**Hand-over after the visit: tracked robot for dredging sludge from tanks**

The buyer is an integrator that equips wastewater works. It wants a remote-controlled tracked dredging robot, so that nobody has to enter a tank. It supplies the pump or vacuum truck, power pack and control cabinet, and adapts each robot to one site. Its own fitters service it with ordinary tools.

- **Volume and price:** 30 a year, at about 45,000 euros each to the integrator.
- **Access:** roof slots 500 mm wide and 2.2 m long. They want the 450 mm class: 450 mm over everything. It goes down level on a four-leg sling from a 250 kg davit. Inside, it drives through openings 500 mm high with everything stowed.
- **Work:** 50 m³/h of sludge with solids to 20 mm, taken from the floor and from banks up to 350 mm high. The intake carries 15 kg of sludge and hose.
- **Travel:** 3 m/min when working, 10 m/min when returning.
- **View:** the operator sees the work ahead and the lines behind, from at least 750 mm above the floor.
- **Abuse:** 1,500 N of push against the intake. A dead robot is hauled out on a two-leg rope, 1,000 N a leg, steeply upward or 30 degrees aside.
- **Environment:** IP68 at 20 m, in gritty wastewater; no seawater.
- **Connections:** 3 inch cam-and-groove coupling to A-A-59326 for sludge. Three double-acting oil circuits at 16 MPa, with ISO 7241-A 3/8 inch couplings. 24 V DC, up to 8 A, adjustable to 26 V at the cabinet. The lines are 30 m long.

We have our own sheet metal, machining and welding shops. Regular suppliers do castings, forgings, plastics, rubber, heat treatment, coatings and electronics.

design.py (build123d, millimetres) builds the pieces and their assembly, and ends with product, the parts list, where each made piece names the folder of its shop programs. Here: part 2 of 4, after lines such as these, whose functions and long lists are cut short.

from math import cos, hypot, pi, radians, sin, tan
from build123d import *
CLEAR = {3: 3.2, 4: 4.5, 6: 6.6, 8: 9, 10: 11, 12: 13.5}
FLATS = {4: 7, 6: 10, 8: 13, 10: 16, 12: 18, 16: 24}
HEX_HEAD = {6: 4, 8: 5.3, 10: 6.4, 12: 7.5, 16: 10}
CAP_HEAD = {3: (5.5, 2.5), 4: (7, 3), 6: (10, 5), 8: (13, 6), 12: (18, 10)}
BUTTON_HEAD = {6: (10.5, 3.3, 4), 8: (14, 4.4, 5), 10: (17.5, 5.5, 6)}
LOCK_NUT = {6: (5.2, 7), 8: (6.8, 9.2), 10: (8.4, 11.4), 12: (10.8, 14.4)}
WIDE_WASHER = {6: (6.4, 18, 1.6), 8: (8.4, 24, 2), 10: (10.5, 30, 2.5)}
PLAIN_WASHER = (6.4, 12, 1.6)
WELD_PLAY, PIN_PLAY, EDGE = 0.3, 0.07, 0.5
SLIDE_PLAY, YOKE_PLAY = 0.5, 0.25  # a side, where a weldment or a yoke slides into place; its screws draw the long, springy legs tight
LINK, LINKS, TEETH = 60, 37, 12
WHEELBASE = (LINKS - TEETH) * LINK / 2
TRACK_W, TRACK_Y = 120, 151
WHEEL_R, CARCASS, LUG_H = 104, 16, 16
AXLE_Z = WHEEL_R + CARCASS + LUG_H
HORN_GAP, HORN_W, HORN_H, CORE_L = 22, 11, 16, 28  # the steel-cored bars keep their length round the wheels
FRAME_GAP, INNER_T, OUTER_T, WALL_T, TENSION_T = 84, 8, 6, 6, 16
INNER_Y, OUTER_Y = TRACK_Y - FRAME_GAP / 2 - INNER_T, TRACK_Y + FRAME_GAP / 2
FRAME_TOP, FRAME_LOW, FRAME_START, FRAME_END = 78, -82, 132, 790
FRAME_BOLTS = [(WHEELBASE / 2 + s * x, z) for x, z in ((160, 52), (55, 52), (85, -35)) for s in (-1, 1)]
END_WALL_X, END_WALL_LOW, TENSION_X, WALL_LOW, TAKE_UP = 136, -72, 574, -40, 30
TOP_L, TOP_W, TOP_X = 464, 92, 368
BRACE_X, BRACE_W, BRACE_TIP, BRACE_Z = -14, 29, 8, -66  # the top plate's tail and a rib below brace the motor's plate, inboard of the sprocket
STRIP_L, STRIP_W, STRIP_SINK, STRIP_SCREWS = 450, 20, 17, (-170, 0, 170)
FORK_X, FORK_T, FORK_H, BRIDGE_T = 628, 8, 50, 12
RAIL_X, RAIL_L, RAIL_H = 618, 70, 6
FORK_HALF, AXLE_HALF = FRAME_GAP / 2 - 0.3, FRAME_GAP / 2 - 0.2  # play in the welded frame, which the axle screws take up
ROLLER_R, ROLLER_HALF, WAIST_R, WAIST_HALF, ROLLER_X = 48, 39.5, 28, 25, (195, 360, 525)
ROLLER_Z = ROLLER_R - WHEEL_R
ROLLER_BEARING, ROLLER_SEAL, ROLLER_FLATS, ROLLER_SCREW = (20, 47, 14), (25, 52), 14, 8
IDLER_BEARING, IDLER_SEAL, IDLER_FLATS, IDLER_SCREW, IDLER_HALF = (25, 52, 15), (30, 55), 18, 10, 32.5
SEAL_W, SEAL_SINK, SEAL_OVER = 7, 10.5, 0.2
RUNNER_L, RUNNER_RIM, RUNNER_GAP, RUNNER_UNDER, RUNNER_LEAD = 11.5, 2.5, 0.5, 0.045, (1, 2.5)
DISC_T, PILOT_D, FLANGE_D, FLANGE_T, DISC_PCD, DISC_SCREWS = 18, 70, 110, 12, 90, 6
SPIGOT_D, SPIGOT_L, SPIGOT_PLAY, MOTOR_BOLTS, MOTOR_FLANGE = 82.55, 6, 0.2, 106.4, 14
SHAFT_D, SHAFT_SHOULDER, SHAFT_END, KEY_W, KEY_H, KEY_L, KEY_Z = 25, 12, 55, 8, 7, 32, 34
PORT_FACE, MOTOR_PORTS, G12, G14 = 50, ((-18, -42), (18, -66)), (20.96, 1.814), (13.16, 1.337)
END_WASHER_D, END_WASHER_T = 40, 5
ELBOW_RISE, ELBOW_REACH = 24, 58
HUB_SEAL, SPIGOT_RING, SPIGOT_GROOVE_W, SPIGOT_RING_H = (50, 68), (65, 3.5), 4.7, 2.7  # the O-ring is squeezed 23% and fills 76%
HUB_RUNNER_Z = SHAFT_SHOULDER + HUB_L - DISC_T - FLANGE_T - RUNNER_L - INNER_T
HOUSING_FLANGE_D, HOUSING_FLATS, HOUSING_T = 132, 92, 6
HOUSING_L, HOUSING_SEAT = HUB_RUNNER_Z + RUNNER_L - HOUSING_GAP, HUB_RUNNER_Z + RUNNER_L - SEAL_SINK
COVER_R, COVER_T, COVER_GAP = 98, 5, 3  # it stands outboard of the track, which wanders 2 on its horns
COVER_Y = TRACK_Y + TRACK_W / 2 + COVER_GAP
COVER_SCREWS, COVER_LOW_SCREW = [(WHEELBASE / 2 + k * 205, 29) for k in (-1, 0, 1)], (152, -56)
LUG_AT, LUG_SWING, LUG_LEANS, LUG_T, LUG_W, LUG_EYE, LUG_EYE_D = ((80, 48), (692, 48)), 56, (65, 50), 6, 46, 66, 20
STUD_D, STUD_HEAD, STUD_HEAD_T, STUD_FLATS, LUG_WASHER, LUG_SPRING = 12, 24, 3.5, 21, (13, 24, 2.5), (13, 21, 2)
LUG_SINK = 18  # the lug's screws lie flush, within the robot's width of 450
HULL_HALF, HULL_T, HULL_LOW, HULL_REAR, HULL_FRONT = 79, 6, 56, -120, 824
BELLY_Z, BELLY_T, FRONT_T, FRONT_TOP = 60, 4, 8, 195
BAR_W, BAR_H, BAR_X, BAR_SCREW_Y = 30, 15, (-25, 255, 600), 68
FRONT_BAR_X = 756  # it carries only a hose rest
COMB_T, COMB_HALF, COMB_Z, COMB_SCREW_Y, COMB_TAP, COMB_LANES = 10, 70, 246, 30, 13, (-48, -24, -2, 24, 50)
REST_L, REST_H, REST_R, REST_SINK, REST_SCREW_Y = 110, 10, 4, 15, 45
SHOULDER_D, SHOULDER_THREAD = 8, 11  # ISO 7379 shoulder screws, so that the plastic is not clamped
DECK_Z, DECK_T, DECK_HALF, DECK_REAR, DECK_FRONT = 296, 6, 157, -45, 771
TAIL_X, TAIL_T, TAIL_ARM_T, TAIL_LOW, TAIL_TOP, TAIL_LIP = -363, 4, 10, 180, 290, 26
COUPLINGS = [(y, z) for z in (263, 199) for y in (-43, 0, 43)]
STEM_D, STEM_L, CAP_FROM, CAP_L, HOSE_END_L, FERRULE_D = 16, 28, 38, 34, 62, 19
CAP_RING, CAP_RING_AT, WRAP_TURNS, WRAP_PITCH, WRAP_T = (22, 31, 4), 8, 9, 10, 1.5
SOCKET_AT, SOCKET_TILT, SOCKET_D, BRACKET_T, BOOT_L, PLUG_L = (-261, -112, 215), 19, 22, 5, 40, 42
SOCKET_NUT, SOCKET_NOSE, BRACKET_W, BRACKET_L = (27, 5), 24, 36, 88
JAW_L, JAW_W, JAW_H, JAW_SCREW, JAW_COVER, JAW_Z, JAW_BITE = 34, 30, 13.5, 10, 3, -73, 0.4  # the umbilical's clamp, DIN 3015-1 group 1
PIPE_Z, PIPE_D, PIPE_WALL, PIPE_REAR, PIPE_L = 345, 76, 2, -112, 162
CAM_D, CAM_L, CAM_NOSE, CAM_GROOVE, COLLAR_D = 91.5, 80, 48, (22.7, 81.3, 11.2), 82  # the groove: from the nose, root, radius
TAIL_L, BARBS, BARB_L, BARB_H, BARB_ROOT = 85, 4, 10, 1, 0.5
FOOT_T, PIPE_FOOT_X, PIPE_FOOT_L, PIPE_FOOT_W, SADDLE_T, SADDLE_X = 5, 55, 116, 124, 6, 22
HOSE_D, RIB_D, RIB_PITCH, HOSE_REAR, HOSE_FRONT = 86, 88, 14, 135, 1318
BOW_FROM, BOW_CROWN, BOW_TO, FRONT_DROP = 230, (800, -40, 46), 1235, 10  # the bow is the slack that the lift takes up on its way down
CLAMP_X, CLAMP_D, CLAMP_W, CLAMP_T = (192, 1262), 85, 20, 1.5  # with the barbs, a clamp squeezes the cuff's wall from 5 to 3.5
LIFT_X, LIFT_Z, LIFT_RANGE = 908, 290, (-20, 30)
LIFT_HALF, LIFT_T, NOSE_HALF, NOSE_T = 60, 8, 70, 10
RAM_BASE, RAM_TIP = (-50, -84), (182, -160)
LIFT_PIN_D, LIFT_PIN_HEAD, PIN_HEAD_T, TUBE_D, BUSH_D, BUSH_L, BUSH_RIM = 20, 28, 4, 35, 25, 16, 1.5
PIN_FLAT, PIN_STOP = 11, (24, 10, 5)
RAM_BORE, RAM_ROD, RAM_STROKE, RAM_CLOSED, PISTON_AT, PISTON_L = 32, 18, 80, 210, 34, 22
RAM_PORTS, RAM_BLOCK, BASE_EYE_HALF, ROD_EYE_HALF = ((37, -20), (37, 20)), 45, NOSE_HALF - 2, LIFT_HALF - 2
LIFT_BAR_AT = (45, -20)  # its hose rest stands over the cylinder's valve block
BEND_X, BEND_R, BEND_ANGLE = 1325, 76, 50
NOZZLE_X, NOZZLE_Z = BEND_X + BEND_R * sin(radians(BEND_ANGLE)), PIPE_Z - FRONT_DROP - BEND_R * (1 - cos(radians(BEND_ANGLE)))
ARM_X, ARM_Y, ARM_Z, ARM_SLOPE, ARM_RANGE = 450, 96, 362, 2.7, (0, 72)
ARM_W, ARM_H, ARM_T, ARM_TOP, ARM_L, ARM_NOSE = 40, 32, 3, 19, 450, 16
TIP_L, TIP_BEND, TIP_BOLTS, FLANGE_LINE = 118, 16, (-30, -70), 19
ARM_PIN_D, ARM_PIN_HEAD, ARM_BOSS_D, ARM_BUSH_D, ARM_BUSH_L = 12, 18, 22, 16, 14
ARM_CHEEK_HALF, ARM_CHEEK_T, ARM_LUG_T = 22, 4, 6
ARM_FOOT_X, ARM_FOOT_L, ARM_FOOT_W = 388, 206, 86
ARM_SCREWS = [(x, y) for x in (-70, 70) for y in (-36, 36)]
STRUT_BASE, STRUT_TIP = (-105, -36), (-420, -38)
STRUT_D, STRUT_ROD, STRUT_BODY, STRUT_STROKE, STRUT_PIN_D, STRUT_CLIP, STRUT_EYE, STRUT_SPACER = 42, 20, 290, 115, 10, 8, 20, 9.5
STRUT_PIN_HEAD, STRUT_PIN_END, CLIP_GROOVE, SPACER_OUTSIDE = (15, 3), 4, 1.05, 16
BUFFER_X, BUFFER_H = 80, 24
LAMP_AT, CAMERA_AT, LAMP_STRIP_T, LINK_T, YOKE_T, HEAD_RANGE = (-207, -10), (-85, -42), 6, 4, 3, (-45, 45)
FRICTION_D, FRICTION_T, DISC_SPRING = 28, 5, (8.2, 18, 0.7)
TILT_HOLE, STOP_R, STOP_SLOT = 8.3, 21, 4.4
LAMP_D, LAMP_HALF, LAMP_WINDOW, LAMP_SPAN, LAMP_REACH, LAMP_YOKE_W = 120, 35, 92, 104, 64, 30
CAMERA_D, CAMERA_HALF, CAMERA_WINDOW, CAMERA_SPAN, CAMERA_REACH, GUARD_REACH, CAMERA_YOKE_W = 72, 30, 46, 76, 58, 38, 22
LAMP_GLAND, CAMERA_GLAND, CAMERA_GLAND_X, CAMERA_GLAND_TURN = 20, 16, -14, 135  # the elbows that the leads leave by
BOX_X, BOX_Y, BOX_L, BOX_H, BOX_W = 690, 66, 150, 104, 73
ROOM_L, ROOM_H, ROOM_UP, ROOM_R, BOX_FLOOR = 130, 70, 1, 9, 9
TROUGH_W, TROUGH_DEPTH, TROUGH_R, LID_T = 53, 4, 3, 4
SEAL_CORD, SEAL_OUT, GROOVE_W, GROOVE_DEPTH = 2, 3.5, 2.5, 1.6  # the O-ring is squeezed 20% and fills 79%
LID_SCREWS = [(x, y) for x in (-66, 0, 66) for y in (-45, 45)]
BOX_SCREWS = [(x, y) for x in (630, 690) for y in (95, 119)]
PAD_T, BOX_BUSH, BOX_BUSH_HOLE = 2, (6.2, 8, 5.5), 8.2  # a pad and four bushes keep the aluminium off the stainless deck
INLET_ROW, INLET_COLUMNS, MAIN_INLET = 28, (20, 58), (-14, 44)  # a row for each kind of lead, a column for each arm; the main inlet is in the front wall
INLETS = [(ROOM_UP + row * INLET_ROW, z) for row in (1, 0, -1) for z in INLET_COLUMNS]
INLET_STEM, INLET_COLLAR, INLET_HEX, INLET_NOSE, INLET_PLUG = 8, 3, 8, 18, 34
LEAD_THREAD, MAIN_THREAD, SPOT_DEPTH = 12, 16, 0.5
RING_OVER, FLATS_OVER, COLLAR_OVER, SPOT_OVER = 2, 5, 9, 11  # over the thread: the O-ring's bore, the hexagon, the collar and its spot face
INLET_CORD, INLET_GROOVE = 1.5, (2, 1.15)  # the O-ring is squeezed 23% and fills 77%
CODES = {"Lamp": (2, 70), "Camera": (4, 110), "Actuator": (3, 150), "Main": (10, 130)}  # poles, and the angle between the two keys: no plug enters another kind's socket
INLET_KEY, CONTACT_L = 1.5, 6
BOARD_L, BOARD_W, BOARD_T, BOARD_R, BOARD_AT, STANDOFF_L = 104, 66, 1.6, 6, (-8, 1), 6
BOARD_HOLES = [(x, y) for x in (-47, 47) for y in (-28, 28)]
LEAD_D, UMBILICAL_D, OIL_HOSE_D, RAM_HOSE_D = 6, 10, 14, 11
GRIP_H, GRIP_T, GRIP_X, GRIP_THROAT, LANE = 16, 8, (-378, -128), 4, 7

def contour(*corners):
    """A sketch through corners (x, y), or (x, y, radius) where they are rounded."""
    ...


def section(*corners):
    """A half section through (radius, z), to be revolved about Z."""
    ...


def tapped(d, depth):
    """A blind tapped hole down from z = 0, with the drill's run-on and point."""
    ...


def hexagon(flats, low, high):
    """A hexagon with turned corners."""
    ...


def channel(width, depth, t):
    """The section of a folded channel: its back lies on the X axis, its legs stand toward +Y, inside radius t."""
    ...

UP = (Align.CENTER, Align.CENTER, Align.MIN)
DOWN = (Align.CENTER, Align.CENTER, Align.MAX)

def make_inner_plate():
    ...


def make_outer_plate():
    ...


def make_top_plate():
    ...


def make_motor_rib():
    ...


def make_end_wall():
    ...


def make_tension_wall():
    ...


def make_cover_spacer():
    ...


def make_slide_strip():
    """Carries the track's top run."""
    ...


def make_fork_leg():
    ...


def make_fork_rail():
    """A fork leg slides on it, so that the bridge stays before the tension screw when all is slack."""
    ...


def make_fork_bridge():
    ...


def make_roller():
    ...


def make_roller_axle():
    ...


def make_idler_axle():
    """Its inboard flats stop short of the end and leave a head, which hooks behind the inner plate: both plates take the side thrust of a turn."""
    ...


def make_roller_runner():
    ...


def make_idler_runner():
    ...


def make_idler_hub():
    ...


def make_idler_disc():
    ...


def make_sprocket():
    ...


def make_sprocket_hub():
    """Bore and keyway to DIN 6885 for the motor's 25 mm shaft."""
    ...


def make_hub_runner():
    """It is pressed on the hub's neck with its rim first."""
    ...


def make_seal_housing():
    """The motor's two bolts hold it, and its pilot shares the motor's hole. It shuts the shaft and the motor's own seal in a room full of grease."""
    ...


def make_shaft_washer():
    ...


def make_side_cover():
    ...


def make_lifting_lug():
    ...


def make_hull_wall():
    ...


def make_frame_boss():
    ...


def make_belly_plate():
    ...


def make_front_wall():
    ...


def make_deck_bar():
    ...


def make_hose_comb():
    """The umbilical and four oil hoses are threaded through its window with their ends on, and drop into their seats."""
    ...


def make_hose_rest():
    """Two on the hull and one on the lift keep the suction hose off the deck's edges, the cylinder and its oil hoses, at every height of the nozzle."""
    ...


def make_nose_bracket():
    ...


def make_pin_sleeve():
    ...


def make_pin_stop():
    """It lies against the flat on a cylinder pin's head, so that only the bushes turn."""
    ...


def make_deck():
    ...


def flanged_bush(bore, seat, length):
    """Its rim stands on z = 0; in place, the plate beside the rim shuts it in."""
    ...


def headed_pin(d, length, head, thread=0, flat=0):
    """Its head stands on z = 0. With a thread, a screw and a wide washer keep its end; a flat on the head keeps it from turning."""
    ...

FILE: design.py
def make_arm_boss():
    with BuildPart() as part:
        Cylinder(ARM_BOSS_D / 2, ARM_W - 2 * ARM_T - WELD_PLAY)
        Hole(ARM_BUSH_D / 2)
        chamfer(part.edges().filter_by(GeomType.CIRCLE), EDGE)
    return part.part


def make_arm_bush():
    return flanged_bush(ARM_PIN_D, ARM_BUSH_D, ARM_BUSH_L)


def make_arm_pin():
    return headed_pin(ARM_PIN_D, 2 * (ARM_CHEEK_HALF + ARM_CHEEK_T), ARM_PIN_HEAD, 6)


def make_arm_lug():
    with BuildPart() as part:
        with BuildSketch():
            add(contour((-22, 33, 2), (-13, -13, 12), (13, -13, 12), (13, 10, 6), (50, 25, 4), (50, 33, 2)))
        extrude(amount=ARM_LUG_T)
        Hole(STRUT_PIN_D / 2)
    return part.part


def make_arm_cheek():
    low = DECK_Z + FOOT_T - ARM_Z
    with BuildPart() as part:
        with BuildSketch():
            add(contour((-158, low), (34, low), (18, 24, 18), (-24, 18, 20), (-118, -18, 15), (-158, low + 8, 3)))
            with Locations((-55, -18)):
                SlotOverall(52, 7, rotation=20, mode=Mode.SUBTRACT)
        extrude(amount=ARM_CHEEK_T)
        Hole(ARM_PIN_D / 2)
        with Locations(STRUT_BASE):
            Hole(STRUT_PIN_D / 2)
        with Locations((8, -38), (-45, -42)):
            Hole(4.5)
    return part.part


def make_arm_foot():
    with BuildPart() as part:
        with BuildSketch():
            RectangleRounded(ARM_FOOT_L, ARM_FOOT_W + 4, 10)
        extrude(amount=FOOT_T)
        with Locations(*ARM_SCREWS):
            Hole(CLEAR[6] / 2)
    return part.part


STRUT_GRIP = 2 * (ARM_CHEEK_HALF + ARM_CHEEK_T) + 0.8


def make_actuator_pin():
    """Its groove takes a DIN 6799 clip."""
    with BuildPart() as part:
        Cylinder((STRUT_PIN_D - PIN_PLAY) / 2, STRUT_GRIP + STRUT_PIN_END, align=DOWN)
        Cylinder(STRUT_PIN_HEAD[0] / 2, STRUT_PIN_HEAD[1], align=UP)
        chamfer(part.edges().group_by(Axis.Z)[0] + part.edges().group_by(Axis.Z)[-1], EDGE)
        revolve(section((STRUT_CLIP / 2, -STRUT_GRIP), (STRUT_PIN_D, -STRUT_GRIP), (STRUT_PIN_D, -STRUT_GRIP - CLIP_GROOVE), (STRUT_CLIP / 2, -STRUT_GRIP - CLIP_GROOVE)), Axis.Z, mode=Mode.SUBTRACT)
    return part.part


def make_eye_spacer():
    with BuildPart() as part:
        Cylinder(SPACER_OUTSIDE / 2, STRUT_SPACER, align=UP)
        Hole((STRUT_PIN_D + 0.2) / 2)
    return part.part


def make_cord_grip():
    """The leads are pressed in from below, with their plugs on."""
    half = ARM_W / 2 - ARM_T
    with BuildPart() as part:
        with BuildSketch():
            add(contour((-half, 0, ARM_T), (half, 0, ARM_T), (half, -GRIP_H, 1), (-half, -GRIP_H, 1)))
            with Locations((0, -GRIP_H / 2)):
                SlotCenterToCenter(2 * LANE, LEAD_D, mode=Mode.SUBTRACT)
                Rectangle(GRIP_THROAT, GRIP_H, align=(Align.CENTER, Align.MAX), mode=Mode.SUBTRACT)
        extrude(amount=GRIP_T)
    return part.part


# Heads

def stop_slot():
    """The arc in which a yoke's stop screw runs; its middle lies level behind the pivot when the arm is folded."""
    middle = 180 - TIP_BEND + ARM_SLOPE
    with BuildSketch() as slot:
        SlotArc(Edge.make_circle(STOP_R, start_angle=middle + HEAD_RANGE[0], end_angle=middle + HEAD_RANGE[1]), STOP_SLOT)
    return slot.sketch


def make_lamp_strip():
    x, z = LAMP_AT
    with BuildPart() as part:
        with BuildSketch():
            add(contour((-16, -6, 4), (-125, -6, 30), (x - 31, z + 32, 14), (x - 31, z - 21, 14), (-125, -32, 30), (-16, -32, 4)))
            with Locations(LAMP_AT):
                add(stop_slot(), mode=Mode.SUBTRACT)
        extrude(amount=LAMP_STRIP_T)
        with Locations(*[(x, -FLANGE_LINE) for x in TIP_BOLTS]):
            Hole(CLEAR[6] / 2)
        with Locations(LAMP_AT):
            Hole(TILT_HOLE / 2)
    return part.part


def make_camera_link():
    x, z = CAMERA_AT
    with BuildPart() as part:
        with BuildSketch():
            add(contour((-16, -6, 4), (x - 30, -6, 8), (x - 30, z - 20, 14), (x + 15, z - 20, 14), (-16, -30, 6)))
            with Locations(CAMERA_AT):
                add(stop_slot(), mode=Mode.SUBTRACT)
        extrude(amount=LINK_T)
        with Locations(*[(x, -FLANGE_LINE) for x in TIP_BOLTS]):
            Hole(CLEAR[6] / 2)
        with Locations(CAMERA_AT):
            Hole(TILT_HOLE / 2)
    return part.part


def make_friction_disc():
    with BuildPart() as part:
        Cylinder(FRICTION_D / 2, FRICTION_T, align=UP)
        Hole(TILT_HOLE / 2)
    return part.part


def yoke(span, reach, width, t, tilts=True):
    """A folded U on z = 0 that goes over span, with a screw hole in each round-ended leg."""
    with BuildPart() as part:
        extrude(Plane.XZ * channel(span + 2 * (t + YOKE_PLAY), reach + width / 2, t), amount=width / 2, both=True)
        with BuildSketch(Plane.YZ):
            with Locations((0, reach)):
                Rectangle(2 * width, width, align=(Align.CENTER, Align.MIN))
                Circle(width / 2, mode=Mode.SUBTRACT)
                Circle(CLEAR[6] / 2)
        extrude(amount=span, both=True, mode=Mode.SUBTRACT)
        if tilts:
            Cylinder(TILT_HOLE / 2, t, align=UP, mode=Mode.SUBTRACT)
            with Locations((-STOP_R, 0)):
                Cylinder(CLEAR[4] / 2, t, align=UP, mode=Mode.SUBTRACT)
        else:
            Cylinder(CLEAR[6] / 2, t, align=UP, mode=Mode.SUBTRACT)
    return part.part


def make_lamp_yoke():
    return yoke(LAMP_SPAN, LAMP_REACH, LAMP_YOKE_W, YOKE_T)


def make_camera_yoke():
    return yoke(CAMERA_SPAN, CAMERA_REACH, CAMERA_YOKE_W, YOKE_T)


def make_camera_guard():
    return yoke(CAMERA_SPAN + 2 * (YOKE_T + YOKE_PLAY), GUARD_REACH, CAMERA_YOKE_W, YOKE_T, tilts=False)


# Junction box

LID_TAP, FOOT_TAP, BOARD_TAP = 11.5, 11, 5


def round_room(out):
    """The room's outline, grown by out."""
    with BuildSketch() as outline:
        with Locations((0, ROOM_UP)):
            RectangleRounded(ROOM_L + 2 * out, ROOM_H + 2 * out, ROOM_R + out)
    return outline.sketch


def make_junction_box():
    with BuildPart() as part:
        Box(BOX_L, BOX_H, BOX_W, align=UP)
        with BuildSketch(Plane.YZ):
            with Locations((BOX_H / 2, BOX_W / 2)):
                RectangleRounded(2 * TROUGH_DEPTH, TROUGH_W, TROUGH_R)
        extrude(amount=BOX_L / 2, both=True, mode=Mode.SUBTRACT)
        with BuildSketch(Plane.XY.offset(BOX_FLOOR)):
            add(round_room(0))
        extrude(amount=BOX_W, mode=Mode.SUBTRACT)
        with BuildSketch(Plane.XY.offset(BOX_W)):
            add(round_room(SEAL_OUT + GROOVE_W / 2))
            add(round_room(SEAL_OUT - GROOVE_W / 2), mode=Mode.SUBTRACT)
        extrude(amount=-GROOVE_DEPTH, mode=Mode.SUBTRACT)
        with Locations(*[(x, y, BOX_W) for x, y in LID_SCREWS]):
            add(tapped(4, LID_TAP), mode=Mode.SUBTRACT)
        with Locations(*[(BOARD_AT[0] + x, BOARD_AT[1] + y, BOX_FLOOR) for x, y in BOARD_HOLES]):
            add(tapped(3, BOARD_TAP), mode=Mode.SUBTRACT)
        with Locations(*[Location((BOX_X - x, -BOX_H / 2, y - BOX_Y), (90, 0, 0)) for x, y in BOX_SCREWS]):
            add(tapped(6, FOOT_TAP), mode=Mode.SUBTRACT)
        for end, d, places in ((1, LEAD_THREAD, INLETS), (-1, MAIN_THREAD, [MAIN_INLET])):  # each O-ring seals on a fine-milled spot face
            with Locations(*[Location((end * BOX_L / 2, y, z), (0, end * 90, 0)) for y, z in places]):
                CounterBoreHole(d / 2, (d + SPOT_OVER) / 2, SPOT_DEPTH, BOX_L / 4)
    return part.part


def make_box_lid():
    with BuildPart() as part:
        with BuildSketch():
            RectangleRounded(BOX_L, BOX_H, 2)
        extrude(amount=LID_T)
        with Locations(*LID_SCREWS):
            Hole(CLEAR[4] / 2)
    return part.part


def make_box_pad():
    with BuildPart() as part:
        with BuildSketch():
            RectangleRounded(BOX_L, BOX_W + LID_T, 2, align=(Align.CENTER, Align.MIN))
        extrude(amount=PAD_T)
        with Locations(*[(x - BOX_X, y - BOX_Y) for x, y in BOX_SCREWS]):
            Hole(CLEAR[6] / 2)
    return part.part


def make_junction_board():
    with BuildPart() as part:
        with BuildSketch():
            RectangleRounded(BOARD_L, BOARD_W, BOARD_R)
        extrude(amount=BOARD_T)
        with Locations(*BOARD_HOLES):
            Hole(CLEAR[3] / 2)
    return part.part


# Bought: running gear

def on_track(s):
    """The place on the track's inside at s along its pitch line from under the sprocket: X along the track, Y outward."""
    half = LINKS * LINK / 2
    far, s = divmod(s % (2 * half), half)
    turn = max(s - WHEELBASE, 0) * 360 / (TEETH * LINK)
    place = Location((min(s, WHEELBASE), 0, 0), (0, 0, turn)) * Location((0, -WHEEL_R, 0), (0, 0, 180))
    return Location((WHEELBASE, 0, 0), (0, 0, 180)) * place if far else place


def make_track():
    tread = [(-12, 12), (-17, 24), (-17, 38), (-10, 46), (-10, TRACK_W / 2), (10, TRACK_W / 2), (10, 46), (17, 38), (17, 24), (12, 12)]
    with BuildPart() as link:
        for y, draft in ((CARCASS - 3, 0), (CARCASS + LUG_H, 3)):
            with BuildSketch(Plane.XZ.offset(-y)):
                Polygon(*[(x - draft * x / abs(x), z - draft * (z == TRACK_W / 2) / 2) for x, z in tread], align=None)
        loft(ruled=True)
        for y, length, width in ((3, 26, HORN_W), (-HORN_H, 12, HORN_W - 4)):
            with BuildSketch(Plane.XZ.offset(-y)):
                with Locations((0, HORN_GAP / 2)):
                    Rectangle(length, width, align=(Align.CENTER, Align.MIN))
        loft(ruled=True)
        mirror(about=Plane.XY)
    with BuildPart() as part:
        with BuildSketch():
            with Locations((WHEELBASE / 2, 0)):
                SlotCenterToCenter(WHEELBASE, 2 * (WHEEL_R + CARCASS))
                SlotCenterToCenter(WHEELBASE, 2 * WHEEL_R, mode=Mode.SUBTRACT)
        extrude(amount=TRACK_W / 2, both=True)
        with BuildSketch():
            for k in range(LINKS):  # a tooth's hole reaches from one bar to the next
                behind, ahead = on_track(k * LINK) * Pos(-CORE_L / 2, 0), on_track((k + 1) * LINK) * Pos(CORE_L / 2, 0)
                Polygon(*[at(face, y=y) for face, y in ((ahead, -CARCASS), (behind, -CARCASS), (behind, 2 * CARCASS), (ahead, 2 * CARCASS))], align=None)
        extrude(amount=HORN_GAP / 2 - 1, both=True, mode=Mode.SUBTRACT)
        with Locations(*[on_track(k * LINK) for k in range(LINKS)]):
            add(link.part)
    return part.part


def make_motor_housing():
    """Its flange face is z = 0, its ports look toward +Y."""
    with BuildPart() as part:
        with BuildSketch():
            add(contour((-92, 0, 14), (0, -60, 48), (92, 0, 14), (0, 60, 48)))
        extrude(amount=-MOTOR_FLANGE)
        with Locations((-MOTOR_BOLTS / 2, 0), (MOTOR_BOLTS / 2, 0)):
            Hole(CLEAR[12] / 2)
        Cylinder((SPIGOT_D - 0.05) / 2, SPIGOT_L, align=UP)
        with BuildSketch(Plane.XY.offset(-MOTOR_FLANGE)):
            add(contour((-39, -42, 30), (39, -42, 30), (39, PORT_FACE, 4), (-39, PORT_FACE, 4)))
        extrude(amount=-72)
        revolve(section((0, -86), (48, -86), (48, -104), (46, -104), (46, -108), (48, -108), (48, -140), (44, -152), (0, -152)), Axis.Z)
        with Locations((0, 0, -152)):
            with PolarLocations(33, 4, 45):
                Cylinder(7, 6, align=DOWN)
        with Locations((0, 0, SPIGOT_L)):
            Cylinder(15, 66, align=DOWN, mode=Mode.SUBTRACT)
        with Locations(*[Location((x, PORT_FACE, z), (-90, 0, 0)) for x, z in MOTOR_PORTS]):
            Cylinder(G12[0] / 2, 15, align=DOWN, mode=Mode.SUBTRACT)
    return part.part


def make_motor_shaft():
    with BuildPart() as part:
        r = SHAFT_D / 2 - 0.01
        revolve(section((0, -60), (14.97, -60), (14.97, SHAFT_SHOULDER), (r, SHAFT_SHOULDER), (r, SHAFT_END - 1), (r - 1, SHAFT_END), (0, SHAFT_END)), Axis.Z)
        with BuildSketch(Plane.YZ.offset(SHAFT_D / 2 - 4)):
            with Locations((0, KEY_Z)):
                SlotOverall(KEY_L, KEY_W, rotation=90)
        extrude(amount=KEY_H, mode=Mode.SUBTRACT)
        with Locations((0, 0, SHAFT_END)):
            add(tapped(8, 20), mode=Mode.SUBTRACT)
    return part.part


def make_shaft_key():
    with BuildPart() as part:
        with BuildSketch(Plane.YZ):
            SlotOverall(KEY_L, KEY_W, rotation=90)
        extrude(amount=KEY_H)
    return part.part


def ring(bore, outside, height):
    with BuildPart() as part:
        Cylinder(outside / 2, height, align=UP)
        Hole(bore / 2)
    return part.part


def make_o_ring(bore, cord):
    with BuildPart() as part:
        Torus((bore + cord) / 2, cord / 2)
    return part.part


def make_inner_ring(bearing):
    return ring(bearing[0], bearing[0] + 8.6, bearing[2])


def make_outer_ring(bearing):
    return ring(bearing[0] + 8.8, bearing[1], bearing[2])


def make_lip_seal(seal):
    """Its back is z = 0. Its open side faces the sludge, whose head presses the lip on."""
    lip, r, w = seal[0] / 2, (seal[1] + SEAL_OVER) / 2, SEAL_W
    with BuildPart() as part:
        revolve(section((r, w), (r, 0), (lip + 1, 0), (lip, w - 2.5), (lip, w - 1.5), (lip + 2.5, w - 1.5), (lip + 3, 2), (r - 2, 2), (r - 2, w)), Axis.Z)
    return part.part


# Bought: hydraulics

def make_cylinder_barrel():
    """Its cross tube is the origin; it points along Z, with the overcentre valves' block toward +X."""
    with BuildPart() as part:
        revolve(section((0, 6), (17, 6), (21, 14), (21, 150), (23, 150), (23, 168), (20, 172), (0, 172)), Axis.Z)
        Cylinder(TUBE_D / 2, 2 * BASE_EYE_HALF, rotation=(90, 0, 0))
        Cylinder(BUSH_D / 2, 2 * BASE_EYE_HALF, rotation=(90, 0, 0), mode=Mode.SUBTRACT)
        with Locations((18, 0, RAM_BLOCK)):
            Box(36, 68, 50, align=(Align.MIN, Align.CENTER, Align.MIN))
        with Locations((0, 0, PISTON_AT)):
            Cylinder(RAM_BORE / 2, PISTON_L + RAM_STROKE, align=UP, mode=Mode.SUBTRACT)
            Cylinder(RAM_ROD / 2 + 0.04, RAM_CLOSED, align=UP, mode=Mode.SUBTRACT)
        with Locations(*[(x, y, RAM_BLOCK) for x, y in RAM_PORTS]):
            Cylinder(G14[0] / 2, 13, align=UP, mode=Mode.SUBTRACT)
    return part.part


def make_cylinder_rod():
    with BuildPart() as part:
        with Locations((0, 0, PISTON_AT - RAM_CLOSED)):
            Cylinder(RAM_BORE / 2 - 0.04, PISTON_L, align=UP)
            Cylinder(RAM_ROD / 2, RAM_CLOSED - PISTON_AT - 12, align=UP)
        Cylinder(TUBE_D / 2, 2 * ROD_EYE_HALF, rotation=(90, 0, 0))
        Cylinder(BUSH_D / 2, 2 * ROD_EYE_HALF, rotation=(90, 0, 0), mode=Mode.SUBTRACT)
    return part.part


def make_motor_elbow():
    with BuildPart() as part:
        Cylinder(G12[0] / 2, 12, align=DOWN)
        Cylinder(10, ELBOW_RISE + 10, align=UP)
        add(hexagon(27, 0, 8))
        with Locations(Location((0, 0, ELBOW_RISE), (0, 90, 0))):
            Cylinder(9, ELBOW_REACH, align=UP)
            add(hexagon(21, 14, 28))
    return part.part


def make_cylinder_hose_end():
    with BuildPart() as part:
        Cylinder(G14[0] / 2, 11, align=DOWN)
        Cylinder(7.5, 38, align=UP)
        add(hexagon(19, 0, 8))
    return part.part


def make_coupling():
    with BuildPart() as part:
        revolve(section((0, -STEM_L), (STEM_D / 2, -STEM_L), (STEM_D / 2, 0), (11, 0), (11, 12), (12, 12), (12, CAP_FROM), (8.65, CAP_FROM), (8.65, 46), (7.5, 47), (7.5, 50), (8.65, 51), (8.65, 60), (7.5, 62), (0, 62)), Axis.Z)
        add(hexagon(24, 0, 8))
        Hole(4)
    return part.part


def make_dust_cap():
    with BuildPart() as part:
        Cylinder(16, CAP_L, align=UP)
        fillet(part.edges().sort_by(Axis.Z)[-1], 3)
        Cylinder(8.4, 26, align=UP, mode=Mode.SUBTRACT)
    return part.part


def make_hose_end():
    """A swivel nut and its crimped ferrule; the nut's mouth is z = 0."""
    with BuildPart() as part:
        revolve(section((0, 14), (7, 14), (7, 26), (FERRULE_D / 2, 27), (FERRULE_D / 2, HOSE_END_L - 1), (FERRULE_D / 2 - 1, HOSE_END_L), (0, HOSE_END_L)), Axis.Z)
        add(hexagon(21, 0, 17))
        Cylinder(STEM_D / 2, 12, align=UP, mode=Mode.SUBTRACT)
    return part.part


def make_hose_wrap():
    """Its first turn is sprung round the ferrule, which ends at z = 0."""
    r, grip, first = OIL_HOSE_D / 2, FERRULE_D / 2 - 0.1, -0.6 * WRAP_PITCH
    turns = [(r + t, (k + z) * WRAP_PITCH) for k in range(WRAP_TURNS) for t, z in ((WRAP_T / 3, 0.2), (WRAP_T, 0.35), (WRAP_T, 0.85), (WRAP_T / 3, 1))]
    with BuildPart() as part:
        revolve(section((r, 0), (grip, 0), (grip, first), (grip + 1, first), (grip + 1, 1), *turns, (r, turns[-1][1])), Axis.Z)
    return part.part


# Bought: slurry hose

def hose_path():
    """1037 long between the tails' tips; the lift asks 1034 at its lowest."""
    start, crown, end = Vector(BOW_FROM, 0, 0), Vector(BOW_CROWN), Vector(BOW_TO, 0, -FRONT_DROP)
    with BuildLine() as path:
        run = Line((HOSE_REAR, 0, 0), start)
        for point in ((start + crown) / 2, crown, (crown + end) / 2, end):
            run = TangentArc(run @ 1, point, tangent=run % 1)
        Line(end, (HOSE_FRONT, 0, -FRONT_DROP))
    return path.wire()


def make_suction_hose():
    """Its cuffs are plain, without the spiral, so that the clamps seal all round."""
    path = hose_path()
    with BuildPart() as rib:
        revolve(section((HOSE_D / 2 - 0.5, -6), (RIB_D / 2, -1), (RIB_D / 2, 1), (HOSE_D / 2 - 0.5, 6)), Axis.Z)
    steps = [(TAIL_L + k * RIB_PITCH) / path.length for k in range(int((path.length - 2 * TAIL_L) / RIB_PITCH) + 1)]
    with BuildPart() as part:
        with BuildSketch(Plane.YZ.offset(HOSE_REAR)):
            Circle(HOSE_D / 2)
            Circle(PIPE_D / 2, mode=Mode.SUBTRACT)
        sweep(path=path)
        with Locations(*[Plane(path @ t, z_dir=path % t).location for t in steps]):
            add(rib.part)
    return part.part


def make_hose_clamp():
    r = CLAMP_D / 2
    with BuildPart() as part:
        Cylinder(r + CLAMP_T, CLAMP_W)
        with Locations((r + 6, -11), (r + 6, 11)):
            Cylinder(6, CLAMP_W)
        with Locations((r + 7, 0)):
            Cylinder(3, 46, rotation=(90, 0, 0))
        with Locations(Location((r + 7, -16, 0), (90, 0, 0))):
            add(hexagon(10, 0, 8))
        Hole(r)
    return part.part


def make_weld_elbow():
    with BuildPart() as part:
        with BuildSketch(Plane.YZ):
            Circle(PIPE_D / 2)
            Circle(PIPE_D / 2 - PIPE_WALL, mode=Mode.SUBTRACT)
        revolve(axis=Axis((0, 0, -BEND_R), (0, 1, 0)), revolution_arc=BEND_ANGLE)
    return part.part


# Bought: electrics

STRUT_LEAD = (0, 0, 36)
CAMERA_LEAD = Location((CAMERA_GLAND_X, 0, -CAMERA_HALF - 6), (0, 0, CAMERA_GLAND_TURN)) * Rotation(0, 90, 0)


def make_actuator_body():
    """Its rear eye is the origin; it points along Z."""
    r = STRUT_D / 2
    with BuildPart() as part:
        revolve(section((0, -10), (8, -10), (10, -8), (10, 14), (r - 2, 16), (r, 18), (r, 52), (r - 0.6, 52), (r - 0.6, 54), (r, 54), (r, STRUT_BODY - 14), (r - 2, STRUT_BODY - 14), (r - 2, STRUT_BODY - 1), (r - 3, STRUT_BODY), (0, STRUT_BODY)), Axis.Z)
        Cylinder(9, STRUT_EYE, rotation=(90, 0, 0))
        Cylinder(STRUT_PIN_D / 2, 30, rotation=(90, 0, 0), mode=Mode.SUBTRACT)
        with Locations((0, 0, STRUT_BODY - 20)):
            Cylinder(STRUT_ROD / 2 + 0.05, 20, align=UP, mode=Mode.SUBTRACT)
            Cylinder(STRUT_ROD / 2 + 3.05, STRUT_STROKE + 15, align=DOWN, mode=Mode.SUBTRACT)
        with Locations(Location(STRUT_LEAD, (90, 0, 0))):
            Cylinder(5.5, r + 8, align=UP)
    return part.part


def make_actuator_rod(length):
    """Its eye is the origin; drawn in, its nut lies at the bottom of the body's bore."""
    back = STRUT_BODY - 20 - STRUT_STROKE - 15 - length
    with BuildPart() as part:
        revolve(section((0, back), (STRUT_ROD / 2 + 3, back), (STRUT_ROD / 2 + 3, back + 15), (STRUT_ROD / 2, back + 15), (STRUT_ROD / 2, 8), (STRUT_ROD / 2 - 2, 10), (0, 10)), Axis.Z)
        Cylinder(9, 2 * (ARM_CHEEK_HALF - STRUT_SPACER - 0.5), rotation=(90, 0, 0))
        Cylinder(STRUT_PIN_D / 2, 30, rotation=(90, 0, 0), mode=Mode.SUBTRACT)
    return part.part


def make_lamp_body():
    """It shines along Z and swivels about X. Its lead leaves toward the arm, along the yoke's tilt axis."""
    h, r, window = LAMP_HALF, LAMP_D / 2, LAMP_WINDOW / 2
    with BuildPart() as part:
        revolve(section((0, -h), (24, -h), (33, 10 - h), (38, 12), (r - 8, 17), (r, 19), (r, h - 4, 3), (r - 6, h), (window + 5, h), (window + 5, h - 1), (window + 2, h - 1), (window, h - 3), (window, h - 14), (0, h - 14)), Axis.Z)
        with PolarLocations(0, 24, 7.5):
            add(extrude(section((22, -h), (34, -h), (45, 18 - h), (45, 17), (22, 17)), amount=1.5, both=True, mode=Mode.PRIVATE))
        Cylinder(9, LAMP_SPAN, rotation=(0, 90, 0))
        with Locations((0, 0, -h)):
            Cylinder(9, 13, align=DOWN)
        with Locations(Location((0, 0, -h - 7), (-90, 0, 0))):
            Cylinder(5.5, LAMP_GLAND, align=UP)
        with Locations(*[Location((s * LAMP_SPAN / 2, 0, 0), (0, s * 90, 0)) for s in (-1, 1)]):
            add(tapped(6, 12), mode=Mode.SUBTRACT)
    return part.part


def make_lamp_lenses():
    with BuildPart() as part:
        Cylinder(LAMP_WINDOW / 2, 7, align=UP)
        with PolarLocations(31, 6, 50):
            with Locations((0, 0, 7)):
                Cone(4, 7.5, 5, align=DOWN, mode=Mode.SUBTRACT)
    return part.part


def make_camera_body():
    h, r, window = CAMERA_HALF, CAMERA_D / 2, CAMERA_WINDOW / 2
    with BuildPart() as part:
        revolve(section((0, -h), (29, -h, 2), (29, h - 14), (r, h - 14), (r, h, 2), (window, h), (window, h - 8), (0, h - 8)), Axis.Z)
        Cylinder(8, CAMERA_SPAN, rotation=(0, 90, 0))
        with Locations((CAMERA_GLAND_X, 0, -h)):
            Cylinder(7, 12, align=DOWN)
        with Locations(CAMERA_LEAD):
            Cylinder(5, CAMERA_GLAND, align=UP)
        with Locations(*[Location((s * CAMERA_SPAN / 2, 0, 0), (0, s * 90, 0)) for s in (-1, 1)]):
            add(tapped(6, 12), mode=Mode.SUBTRACT)
    return part.part


def make_camera_lights():
    with BuildPart() as part:
        Cylinder(CAMERA_WINDOW / 2, 1, align=UP)
        with PolarLocations(16, 6):
            Cylinder(5, 4, align=UP)
            with Locations((0, 0, 4)):
                Cone(1, 2.5, 2, align=DOWN, mode=Mode.SUBTRACT)
    return part.part


def make_camera_mask():
    with BuildPart() as part:
        Cylinder(CAMERA_WINDOW / 2, 2.5, align=UP)
        with PolarLocations(16, 6):
            Hole(5)
        with Locations((0, 0, 2.5)):
            Cone(5, 8, 2, align=DOWN, mode=Mode.SUBTRACT)
        Cylinder(4, 2, align=UP)
    return part.part


def make_socket():
    """It stands on z = 0 with its boot upward; its threaded nose passes the bracket."""
    with BuildPart() as part:
        revolve(section((0, -SOCKET_NOSE), (SOCKET_D / 2, -SOCKET_NOSE), (SOCKET_D / 2, 0), (15, 0), (15, 5), (11, 6), (11, 20), (7, BOOT_L), (0, BOOT_L)), Axis.Z)
    return part.part


def make_socket_nut():
    with BuildPart() as part:
        add(hexagon(SOCKET_NUT[0], 0, SOCKET_NUT[1]))
        Hole(SOCKET_D / 2)
    return part.part


PLUG_DROP = BRACKET_T + SOCKET_NUT[1] + 1


def make_plug():
    """Its coupling ring screws on the socket's nose from below."""
    with BuildPart() as part:
        revolve(section((SOCKET_D / 2, 0), (16, 0, 1), (16, -28), (12, -29), (12, 2 - PLUG_L), (10, -PLUG_L), (0, -PLUG_L), (0, PLUG_DROP - SOCKET_NOSE), (SOCKET_D / 2, PLUG_DROP - SOCKET_NOSE)), Axis.Z)
    return part.part


def make_tether_clamp():
    """One of its two halves; the split is z = 0."""
    with BuildPart() as part:
        with BuildSketch():
            RectangleRounded(JAW_L, JAW_W, 6)
        extrude(amount=JAW_H)
        Cylinder((UMBILICAL_D - JAW_BITE) / 2, JAW_W, rotation=(90, 0, 0), mode=Mode.SUBTRACT)
        with Locations((-JAW_SCREW, 0), (JAW_SCREW, 0)):
            Hole(CLEAR[6] / 2)
    return part.part


def make_clamp_cover():
    with BuildPart() as part:
        with BuildSketch():
            RectangleRounded(JAW_L, JAW_W, 6)
        extrude(amount=JAW_COVER)
        with Locations((-JAW_SCREW, 0), (JAW_SCREW, 0)):
            Hole(CLEAR[6] / 2)
    return part.part


def contacts(d, kind, play):
    """The plug's pins and its two keys; with play, their holes and keyways in the socket."""
    poles, angle = CODES[kind]
    with BuildSketch() as pattern:
        with PolarLocations(d / 2 - 3.8, poles, 180 / poles):
            Circle(0.5 + play / 2)
        with PolarLocations(d / 2 - 1.8, 2, 0, angle, endpoint=True):
            Rectangle(INLET_KEY + play, INLET_KEY + play)
    return pattern.sketch

def make_box_socket(d, kind):
    """Its stem screws into the wall below z = 0, until its collar, which holds the O-ring in a groove, seats on the spot face."""
    groove, collar, (width, depth) = (d + RING_OVER) / 2, (d + COLLAR_OVER) / 2, INLET_GROOVE
    with BuildPart() as part:
        revolve(section((0, -INLET_STEM), (d / 2, -INLET_STEM), (d / 2, 0), (groove, 0), (groove, depth), (groove + width, depth), (groove + width, 0), (collar, 0), (collar, INLET_COLLAR),
                        (d / 2, INLET_COLLAR), (d / 2, INLET_NOSE), (0, INLET_NOSE)), Axis.Z)
        add(hexagon(d + FLATS_OVER, INLET_COLLAR, INLET_HEX))
        extrude(Plane.XY.offset(INLET_NOSE) * contacts(d, kind, 0.2), amount=CONTACT_L + EDGE, dir=(0, 0, -1), mode=Mode.SUBTRACT)
    return part.part


def make_box_plug(d, kind, cable):
    """It is moulded on its lead; its ring screws on the socket's nose."""
    r, mouth = d / 2 + 2, INLET_HEX + 2
    with BuildPart() as part:
        revolve(section((0, INLET_NOSE), (d / 2, INLET_NOSE), (d / 2, mouth), (r, mouth), (r, INLET_NOSE + 5, 1), (d / 2, INLET_NOSE + 5), (cable / 2 + 1.5, INLET_PLUG), (0, INLET_PLUG)), Axis.Z)
        extrude(Plane.XY.offset(INLET_NOSE) * contacts(d, kind, 0), amount=CONTACT_L, dir=(0, 0, -1))
    return part.part


def make_box_bush():
    bore, outside, length = BOX_BUSH
    with BuildPart() as part:
        Cylinder(PLAIN_WASHER[1] / 2 + 1, PLAIN_WASHER[2], align=UP)
        Cylinder(outside / 2, length, align=DOWN)
        Hole(bore / 2)
    return part.part


def make_box_seal():
    path = round_room(SEAL_OUT).wire()
    with BuildPart() as part:
        with BuildSketch(Plane(path @ 0, z_dir=path % 0)):
            Circle(SEAL_CORD / 2)
        sweep(path=path)
    return part.part


def make_standoff():
    with BuildPart() as part:
        add(hexagon(5.5, 0, STANDOFF_L))
        Cylinder(1.5, 4, align=DOWN)
        with Locations((0, 0, STANDOFF_L)):
            Cylinder(1.5, 5, align=DOWN, mode=Mode.SUBTRACT)
    return part.part


def make_buffer():
    with BuildPart() as part:
        Cylinder(10, BUFFER_H, align=UP)
        fillet(part.edges().sort_by(Axis.Z)[-1], 2)
        Cylinder(3, 10, align=DOWN)
    return part.part


# Bought: fasteners, all A4 stainless

def shank(d, length):
    return section((0, 0), (d / 2, 0), (d / 2, 0.6 - length), (d / 2 - 0.6, -length), (0, -length))


def make_hex_bolt(d, length):
    with BuildPart() as part:
        revolve(shank(d, length), Axis.Z)
        add(hexagon(FLATS[d], 0, HEX_HEAD[d]))
    return part.part


def make_cap_screw(d, length):
    head, key = CAP_HEAD[d]
    with BuildPart() as part:
        revolve(shank(d, length), Axis.Z)
        Cylinder(head / 2, d, align=UP)
        chamfer(part.edges().sort_by(Axis.Z)[-1], d / 12)
        with BuildSketch(Plane.XY.offset(d)):
            RegularPolygon(key / 2, 6, major_radius=False)
        extrude(amount=-0.55 * d, mode=Mode.SUBTRACT)
    return part.part


def make_button_screw(d, length):
    head, height, key = BUTTON_HEAD[d]
    with BuildPart() as part:
        revolve(shank(d, length), Axis.Z)
        revolve(section((0, 0), (head / 2, 0), (head / 2, 0.15 * height), (0.4 * head, 0.68 * height), (0.22 * head, height), (0, height)), Axis.Z)
        with BuildSketch(Plane.XY.offset(height)):
            RegularPolygon(key / 2, 6, major_radius=False)
        extrude(amount=-0.6 * height, mode=Mode.SUBTRACT)
    return part.part


def make_sunk_screw(d, length):
    with BuildPart() as part:
        revolve(shank(d, length), Axis.Z)
        Cone(d / 2, 1.12 * d, 0.62 * d, align=DOWN)
        with BuildSketch():
            RegularPolygon(d / 3, 6, major_radius=False)
        extrude(amount=-0.44 * d, mode=Mode.SUBTRACT)
    return part.part


def make_shoulder_screw():
    with BuildPart() as part:
        revolve(shank(6, COMB_T + SHOULDER_THREAD), Axis.Z)
        Cylinder(SHOULDER_D / 2, COMB_T, align=DOWN)
        Cylinder(6.5, 5.5, align=UP)
        with BuildSketch(Plane.XY.offset(5.5)):
            RegularPolygon(2, 6, major_radius=False)
        extrude(amount=-3.3, mode=Mode.SUBTRACT)
    return part.part


def make_lock_nut(d):
    body, height = LOCK_NUT[d]
    with BuildPart() as part:
        add(hexagon(FLATS[d], 0, body))
        with Locations((0, 0, body)):
            Cone(0.47 * FLATS[d], 0.4 * FLATS[d], height - body, align=UP)
        Hole(d / 2)
    return part.part


def make_plain_nut(d, height):
    with BuildPart() as part:
        add(hexagon(FLATS[d], 0, height))
        Hole(d / 2)
    return part.part


def make_e_clip():
    with BuildPart() as part:
        with BuildSketch():
            Circle(STRUT_CLIP)
            Circle(STRUT_CLIP / 2, mode=Mode.SUBTRACT)
            Rectangle(2 * STRUT_CLIP, 6.5, align=(Align.MIN, Align.CENTER), mode=Mode.SUBTRACT)
        extrude(amount=1)
    return part.part


# Places

SIDES = (-1, 1)
UNITS = (Location(), Location((WHEELBASE, 0, 0), (0, 0, 180)))
FLIP = Rotation(180, 0, 0)


def facing(s, x, y, z):
    """A place at y on side s (-1 right, 1 left) whose Z looks outward."""
    return Location((x, s * y, z), (-90 * s, 0, 0))


def upright(s, x, y, z, t):
    """A plate of thickness t that stands along the robot on side s, from y outward."""
    return Location((x, s * (y + t / 2) + t / 2, z), (90, 0, 0))


def across(x, y, z):
    """A place whose Z looks forward and whose Y is up."""
    return Plane((x, y, z), x_dir=(0, 1, 0), z_dir=(1, 0, 0)).location


def between(a, b):
    """A place at a whose Z looks toward b and whose X is up."""
    way = (Vector(b) - Vector(a)).normalized()
    return Plane(a, x_dir=(-way.Z, 0, way.X), z_dir=way).location


def unit(x, y, z=0):
    """A place on both track units, y out from the middle and z above the wheels' axis, looking outward."""
    return [u * facing(-1, x, y, AXLE_Z + z) for u in UNITS]


def on_units(points, y):
    return [u * facing(-1, x, y, AXLE_Z + z) for u in UNITS for x, z in points]


def at(place, x=0, y=0, z=0):
    return (place * Pos(x, y, z)).position


def ends(places, z):
    """Both ends of each wheel or pin, z from its middle, looking outward."""
    return [p * turn * Pos(0, 0, z) for p in places for turn in (Location(), FLIP)]


ROLLERS, IDLERS, MOTORS = on_units([(x, ROLLER_Z) for x in ROLLER_X], TRACK_Y), unit(WHEELBASE, TRACK_Y), unit(0, INNER_Y)
DISC_HOLES = PolarLocations(DISC_PCD / 2, DISC_SCREWS).local_locations
HOUSINGS = [m * Pos(0, 0, INNER_T) for m in MOTORS]
ELBOWS = [Location(at(m, x, PORT_FACE, z), (0, 0, turn)) for m, turn in zip(MOTORS, (0, 180)) for x, z in MOTOR_PORTS]  # all look toward the hull's middle
COVER_HOLES = [(s, x, AXLE_Z + z) for s in SIDES for x, z in (*COVER_SCREWS, COVER_LOW_SCREW)]
LUGS = [Location((x, 0, AXLE_Z + z), (0, lean, 0)) for (x, z), lean in zip(LUG_AT, LUG_LEANS)]
LUG_BOLTS = [lug * facing(s, 0, COVER_Y, -drop) for s in SIDES for lug in LUGS for drop in (0, LUG_SWING)]
COMB_X = [x - BAR_W / 2 - COMB_T for x in BAR_X[:2]]
STEMS = [Location((TAIL_X - TAIL_T, y, z), (0, -90, 0)) for y, z in COUPLINGS]
HOSE_ENDS = [p * Pos(0, 0, 12 - STEM_L) * FLIP for p in STEMS]
SOCKET = Location(SOCKET_AT, (0, SOCKET_TILT, 0))
JAWS = SOCKET * facing(-1, 0, 0, JAW_Z)
LIFT = Location((LIFT_X, 0, LIFT_Z))
RESTS = [*[Location((x, 0, DECK_Z - DECK_T)) for x in (BAR_X[2], FRONT_BAR_X)], LIFT * Pos(LIFT_BAR_AT[0], 0, LIFT_BAR_AT[1])]
RAM_FROM, RAM_TO = at(LIFT, RAM_BASE[0], 0, RAM_BASE[1]), at(LIFT, RAM_TIP[0], 0, RAM_TIP[1])
RAM = between(RAM_FROM, RAM_TO)
RAM_STUDS = [RAM * Pos(x, y, RAM_BLOCK) * FLIP for x, y in RAM_PORTS]
RAM_PINS = [(RAM_FROM, NOSE_HALF + NOSE_T), (RAM_TO, LIFT_HALF + LIFT_T)]
SLEEVES = [facing(s, LIFT_X, NOSE_HALF + NOSE_T, LIFT_Z) for s in SIDES]
NOZZLE = Location((NOZZLE_X, 0, NOZZLE_Z), (0, BEND_ANGLE, 0))
ARMS = [Location((ARM_X, s * ARM_Y, ARM_Z), (0, ARM_SLOPE, 0)) for s in SIDES]
TIPS = [arm * Location((-ARM_L, 0, ARM_TOP), (0, -TIP_BEND, 0)) for arm in ARMS]
STRUT_FROM = [at(arm, STRUT_TIP[0], 0, STRUT_TIP[1]) for arm in ARMS]
STRUT_TO = [Vector(ARM_X + STRUT_BASE[0], s * ARM_Y, ARM_Z + STRUT_BASE[1]) for s in SIDES]
STRUTS, STRUT_L = [between(a, b) for a, b in zip(STRUT_FROM, STRUT_TO)], (STRUT_TO[0] - STRUT_FROM[0]).length
STRUT_PINS = [facing(s, p.X, ARM_Y, p.Z) for s, a, b in zip(SIDES, STRUT_FROM, STRUT_TO) for p in (a, b)]
LAMP_PIVOT, CAMERA_PIVOT = [at(TIPS[0], x, 0, z) for x, z in (LAMP_AT, CAMERA_AT)]
LAMP_YOKES = [facing(s, LAMP_PIVOT.X, ARM_Y - ARM_W / 2 + FRICTION_T, LAMP_PIVOT.Z) for s in SIDES]
CAMERA_YOKES = [facing(s, CAMERA_PIVOT.X, ARM_Y + ARM_W / 2 + LINK_T + FRICTION_T, CAMERA_PIVOT.Z) for s in SIDES]
YOKES = LAMP_YOKES + CAMERA_YOKES
GUARDS = [y * Pos(0, 0, CAMERA_REACH + GUARD_REACH) for y in CAMERA_YOKES]
LAMPS = [y * Location((0, 0, LAMP_REACH), (-90, 0, 0)) for y in LAMP_YOKES]
CAMERAS = [y * Location((0, 0, CAMERA_REACH), (-90, 0, 0)) for y in CAMERA_YOKES]
LINK_BOLTS = [tip * facing(s, x, 0, -FLANGE_LINE) for tip in TIPS for s in SIDES for x in TIP_BOLTS]
BOX = Plane((BOX_X, BOX_Y, DECK_Z + PAD_T + BOX_H / 2), x_dir=(-1, 0, 0), z_dir=(0, 1, 0)).location
BOARD = BOX * Pos(*BOARD_AT, BOX_FLOOR + STANDOFF_L)
BOX_FEET = [Location((x, y, DECK_Z - DECK_T)) * FLIP for x, y in BOX_SCREWS]
INLET_PLACES = [BOX * Location((end * (BOX_L / 2 - SPOT_DEPTH), y, z), (0, end * 90, 0)) for end, places in ((1, INLETS), (-1, [MAIN_INLET])) for y, z in places]
LAMP_INLETS, CAMERA_INLETS, ACTUATOR_INLETS, MAIN_PLACE = INLET_PLACES[0:2], INLET_PLACES[2:4], INLET_PLACES[4:6], INLET_PLACES[6]
IN_GROOVE = Pos(0, 0, INLET_GROOVE[1] / 2)


def copies(places, piece):
    return [place * piece for place in places]


if __name__ == "__main__":
    roller_seat, idler_seat = ROLLER_HALF - RUNNER_L, IDLER_HALF - RUNNER_L
    frame_top, hull_y, cover_y = AXLE_Z + FRAME_TOP, HULL_HALF + HULL_T, COVER_Y + COVER_T
    cheek_y, pipe_x = ARM_CHEEK_HALF + ARM_CHEEK_T, PIPE_REAR + CAM_L
    assembly = Compound(children=[
        *copies([upright(s, 0, HULL_HALF, 0, HULL_T) for s in SIDES], make_hull_wall()),  # Hull wall
        Location((0, 0, BELLY_Z)) * make_belly_plate(),  # Belly plate-1
        across(HULL_FRONT, 0, 0) * make_front_wall(),  # Front wall-1
        *copies([Location((x, 0, DECK_Z - DECK_T)) for x in (*BAR_X, FRONT_BAR_X)], make_deck_bar()),  # Deck bar
        *copies([across(x, 0, COMB_Z) for x in COMB_X], make_hose_comb()),  # Hose comb
        *copies([across(x, s * COMB_SCREW_Y, DECK_Z - DECK_T - BAR_H / 2) * FLIP for x in COMB_X for s in SIDES], make_shoulder_screw()),  # Comb screw
        *copies(on_units(FRAME_BOLTS, hull_y), make_frame_boss()),  # Frame boss
        *copies([upright(s, LIFT_X, NOSE_HALF, LIFT_Z, NOSE_T) for s in SIDES], make_nose_bracket()),  # Nose bracket
        *copies(SLEEVES, make_pin_sleeve()),  # Pin sleeve
        *copies([facing(-1, p.X, y, p.Z + PIN_FLAT + WELD_PLAY) for p, y in RAM_PINS], make_pin_stop()),  # Pin stop
        Location((0, 0, DECK_Z - DECK_T)) * make_deck(),  # Deck-1
        *copies([Location((x, s * BAR_SCREW_Y, DECK_Z)) for x in BAR_X for s in SIDES], make_button_screw(8, 20)),  # Deck screw
        *copies(RESTS, make_hose_rest()),  # Hose rest
        *copies([p * Pos(0, s * REST_SCREW_Y, REST_H - REST_SINK / 2 + 1.12 * 6) for p in RESTS for s in SIDES], make_sunk_screw(6, 20)),  # Rest screw

        *copies(unit(0, INNER_Y), make_inner_plate()),  # Inner plate
        *copies(unit(0, OUTER_Y), make_outer_plate()),  # Outer plate
        *copies([u * Pos(TOP_X, -TRACK_Y, frame_top) for u in UNITS], make_top_plate()),  # Top plate
        *copies([u * across(END_WALL_X, -TRACK_Y, AXLE_Z) for u in UNITS], make_end_wall()),  # End wall
        *copies([u * across(TENSION_X, -TRACK_Y, AXLE_Z) for u in UNITS], make_tension_wall()),  # Tension wall
        *copies([u * Pos(0, -INNER_Y - INNER_T, AXLE_Z + BRACE_Z) for u in UNITS], make_motor_rib()),  # Motor rib
        *copies([u * Pos(RAIL_X + RAIL_L / 2, s * (FRAME_GAP - FORK_T) / 2 - TRACK_Y, AXLE_Z - FORK_H / 2 - WELD_PLAY - RAIL_H) for u in UNITS for s in SIDES], make_fork_rail()),  # Fork rail
        *copies([facing(s, x, OUTER_Y + OUTER_T, z) for s, x, z in COVER_HOLES], make_cover_spacer()),  # Cover spacer
        *copies(on_units(FRAME_BOLTS, INNER_Y + INNER_T), make_cap_screw(12, 30)),  # Frame bolt
        *copies([u * Pos(TOP_X, -TRACK_Y, frame_top + WALL_T) for u in UNITS], make_slide_strip()),  # Slide strip
        *copies([u * Pos(TOP_X + x, -TRACK_Y, frame_top + WALL_T + STRIP_W - STRIP_SINK / 2 + 1.12 * 6) for u in UNITS for x in STRIP_SCREWS], make_sunk_screw(6, 25)),  # Strip screw

        *copies(ROLLERS, make_roller()),  # Roller
        *copies([p * Rotation(0, 0, 90) for p in ROLLERS], make_roller_axle()),  # Roller axle
        *copies(ends(ROLLERS, roller_seat - ROLLER_BEARING[2]), make_inner_ring(ROLLER_BEARING)),  # Roller bearing inner
        *copies(ends(ROLLERS, roller_seat - ROLLER_BEARING[2]), make_outer_ring(ROLLER_BEARING)),  # Roller bearing outer
        *copies(ends(ROLLERS, roller_seat), make_roller_runner()),  # Roller runner
        *copies(ends(ROLLERS, ROLLER_HALF - SEAL_SINK), make_lip_seal(ROLLER_SEAL)),  # Roller seal
        *copies([p * Pos(0, 0, FRAME_GAP / 2 + OUTER_T) for p in ROLLERS], ring(*WIDE_WASHER[ROLLER_SCREW])),  # Roller washer
        *copies([p * Pos(0, 0, FRAME_GAP / 2 + OUTER_T + WIDE_WASHER[ROLLER_SCREW][2]) for p in ROLLERS], make_button_screw(ROLLER_SCREW, 20)),  # Roller screw

        *copies(IDLERS, make_idler_hub()),  # Idler hub
        *copies([p * Pos(0, 0, -DISC_T / 2) for p in IDLERS], make_idler_disc()),  # Idler disc
        *copies([p * hole * Pos(0, 0, DISC_T / 2) for p in IDLERS for hole in DISC_HOLES], make_cap_screw(8, 30)),  # Idler screw
        *copies(IDLERS, make_idler_axle()),  # Idler axle
        *copies(ends(IDLERS, idler_seat - IDLER_BEARING[2]), make_inner_ring(IDLER_BEARING)),  # Idler bearing inner
        *copies(ends(IDLERS, idler_seat - IDLER_BEARING[2]), make_outer_ring(IDLER_BEARING)),  # Idler bearing outer
        *copies(ends(IDLERS, idler_seat), make_idler_runner()),  # Idler runner
        *copies(ends(IDLERS, IDLER_HALF - SEAL_SINK), make_lip_seal(IDLER_SEAL)),  # Idler seal
        *copies([p * Pos(0, 0, FRAME_GAP / 2 + OUTER_T) for p in IDLERS], ring(*WIDE_WASHER[IDLER_SCREW])),  # Axle washer
        *copies([p * Pos(0, 0, FRAME_GAP / 2 + OUTER_T + WIDE_WASHER[IDLER_SCREW][2]) for p in IDLERS], make_button_screw(IDLER_SCREW, 20)),  # Axle screw
        *copies(ends(IDLERS, FORK_HALF - FORK_T), make_fork_leg()),  # Fork leg
        *copies([u * across(FORK_X, -TRACK_Y, AXLE_Z) for u in UNITS], make_fork_bridge()),  # Fork bridge
        *copies([u * Location((FORK_X - 80, -TRACK_Y, AXLE_Z), (0, -90, 0)) for u in UNITS], make_hex_bolt(16, 80)),  # Tension screw
        *copies([u * Location((TENSION_X + TENSION_T, -TRACK_Y, AXLE_Z), (0, 90, 0)) for u in UNITS], make_plain_nut(16, 8)),  # Tension nut

        *copies(MOTORS, make_motor_housing()),  # Track motor
        *copies(MOTORS, make_motor_shaft()),  # Motor shaft
        *copies([m * Pos(SHAFT_D / 2 - 4, 0, KEY_Z) for m in MOTORS], make_shaft_key()),  # Shaft key
        *copies(HOUSINGS, make_seal_housing()),  # Seal housing
        *copies([m * Pos(0, 0, SPIGOT_L + SPIGOT_RING_H / 2) for m in MOTORS], make_o_ring(*SPIGOT_RING)),  # Spigot ring
        *copies([h * Pos(0, 0, HOUSING_SEAT) for h in HOUSINGS], make_lip_seal(HUB_SEAL)),  # Hub seal
        *copies([h * Pos(0, 0, HUB_RUNNER_Z) for h in HOUSINGS], make_hub_runner()),  # Hub runner
        *copies([h * Pos(s * MOTOR_BOLTS / 2, 0, HOUSING_T) for h in HOUSINGS for s in SIDES], make_hex_bolt(12, 45)),  # Motor bolt
        *copies([m * Pos(s * MOTOR_BOLTS / 2, 0, -MOTOR_FLANGE) * FLIP for m in MOTORS for s in SIDES], make_lock_nut(12)),  # Motor nut
        *copies([m * Pos(0, 0, SHAFT_SHOULDER) for m in MOTORS], make_sprocket_hub()),  # Sprocket hub
        *copies(unit(0, TRACK_Y - DISC_T / 2), make_sprocket()),  # Sprocket
        *copies([p * hole for p in unit(0, TRACK_Y + DISC_T / 2) for hole in DISC_HOLES], make_cap_screw(8, 30)),  # Sprocket screw
        *copies(unit(0, TRACK_Y + DISC_T / 2), make_shaft_washer()),  # Shaft washer
        *copies(unit(0, TRACK_Y + DISC_T / 2 + END_WASHER_T), make_hex_bolt(8, 25)),  # Shaft screw
        *copies(ELBOWS, make_motor_elbow()),  # Motor elbow
        *copies(unit(0, TRACK_Y), make_track()),  # Track

        *copies([upright(s, 0, COVER_Y, AXLE_Z, COVER_T) for s in SIDES], make_side_cover()),  # Side cover
        *copies([facing(s, x, cover_y, z) for s, x, z in COVER_HOLES], make_button_screw(8, 16)),  # Cover screw
        *copies([lug * facing(s, 0, cover_y, 0) * Rotation(0, 0, 90 + 90 * s) for s in SIDES for lug in LUGS], make_lifting_lug()),  # Lifting lug
        *copies([p * Pos(0, 0, COVER_T + LUG_T - LUG_SINK / 2 + 1.12 * 8) for p in LUG_BOLTS], make_sunk_screw(8, 16)),  # Lug bolt
        *copies([p * FLIP for p in LUG_BOLTS], ring(*LUG_WASHER)),  # Lug washer
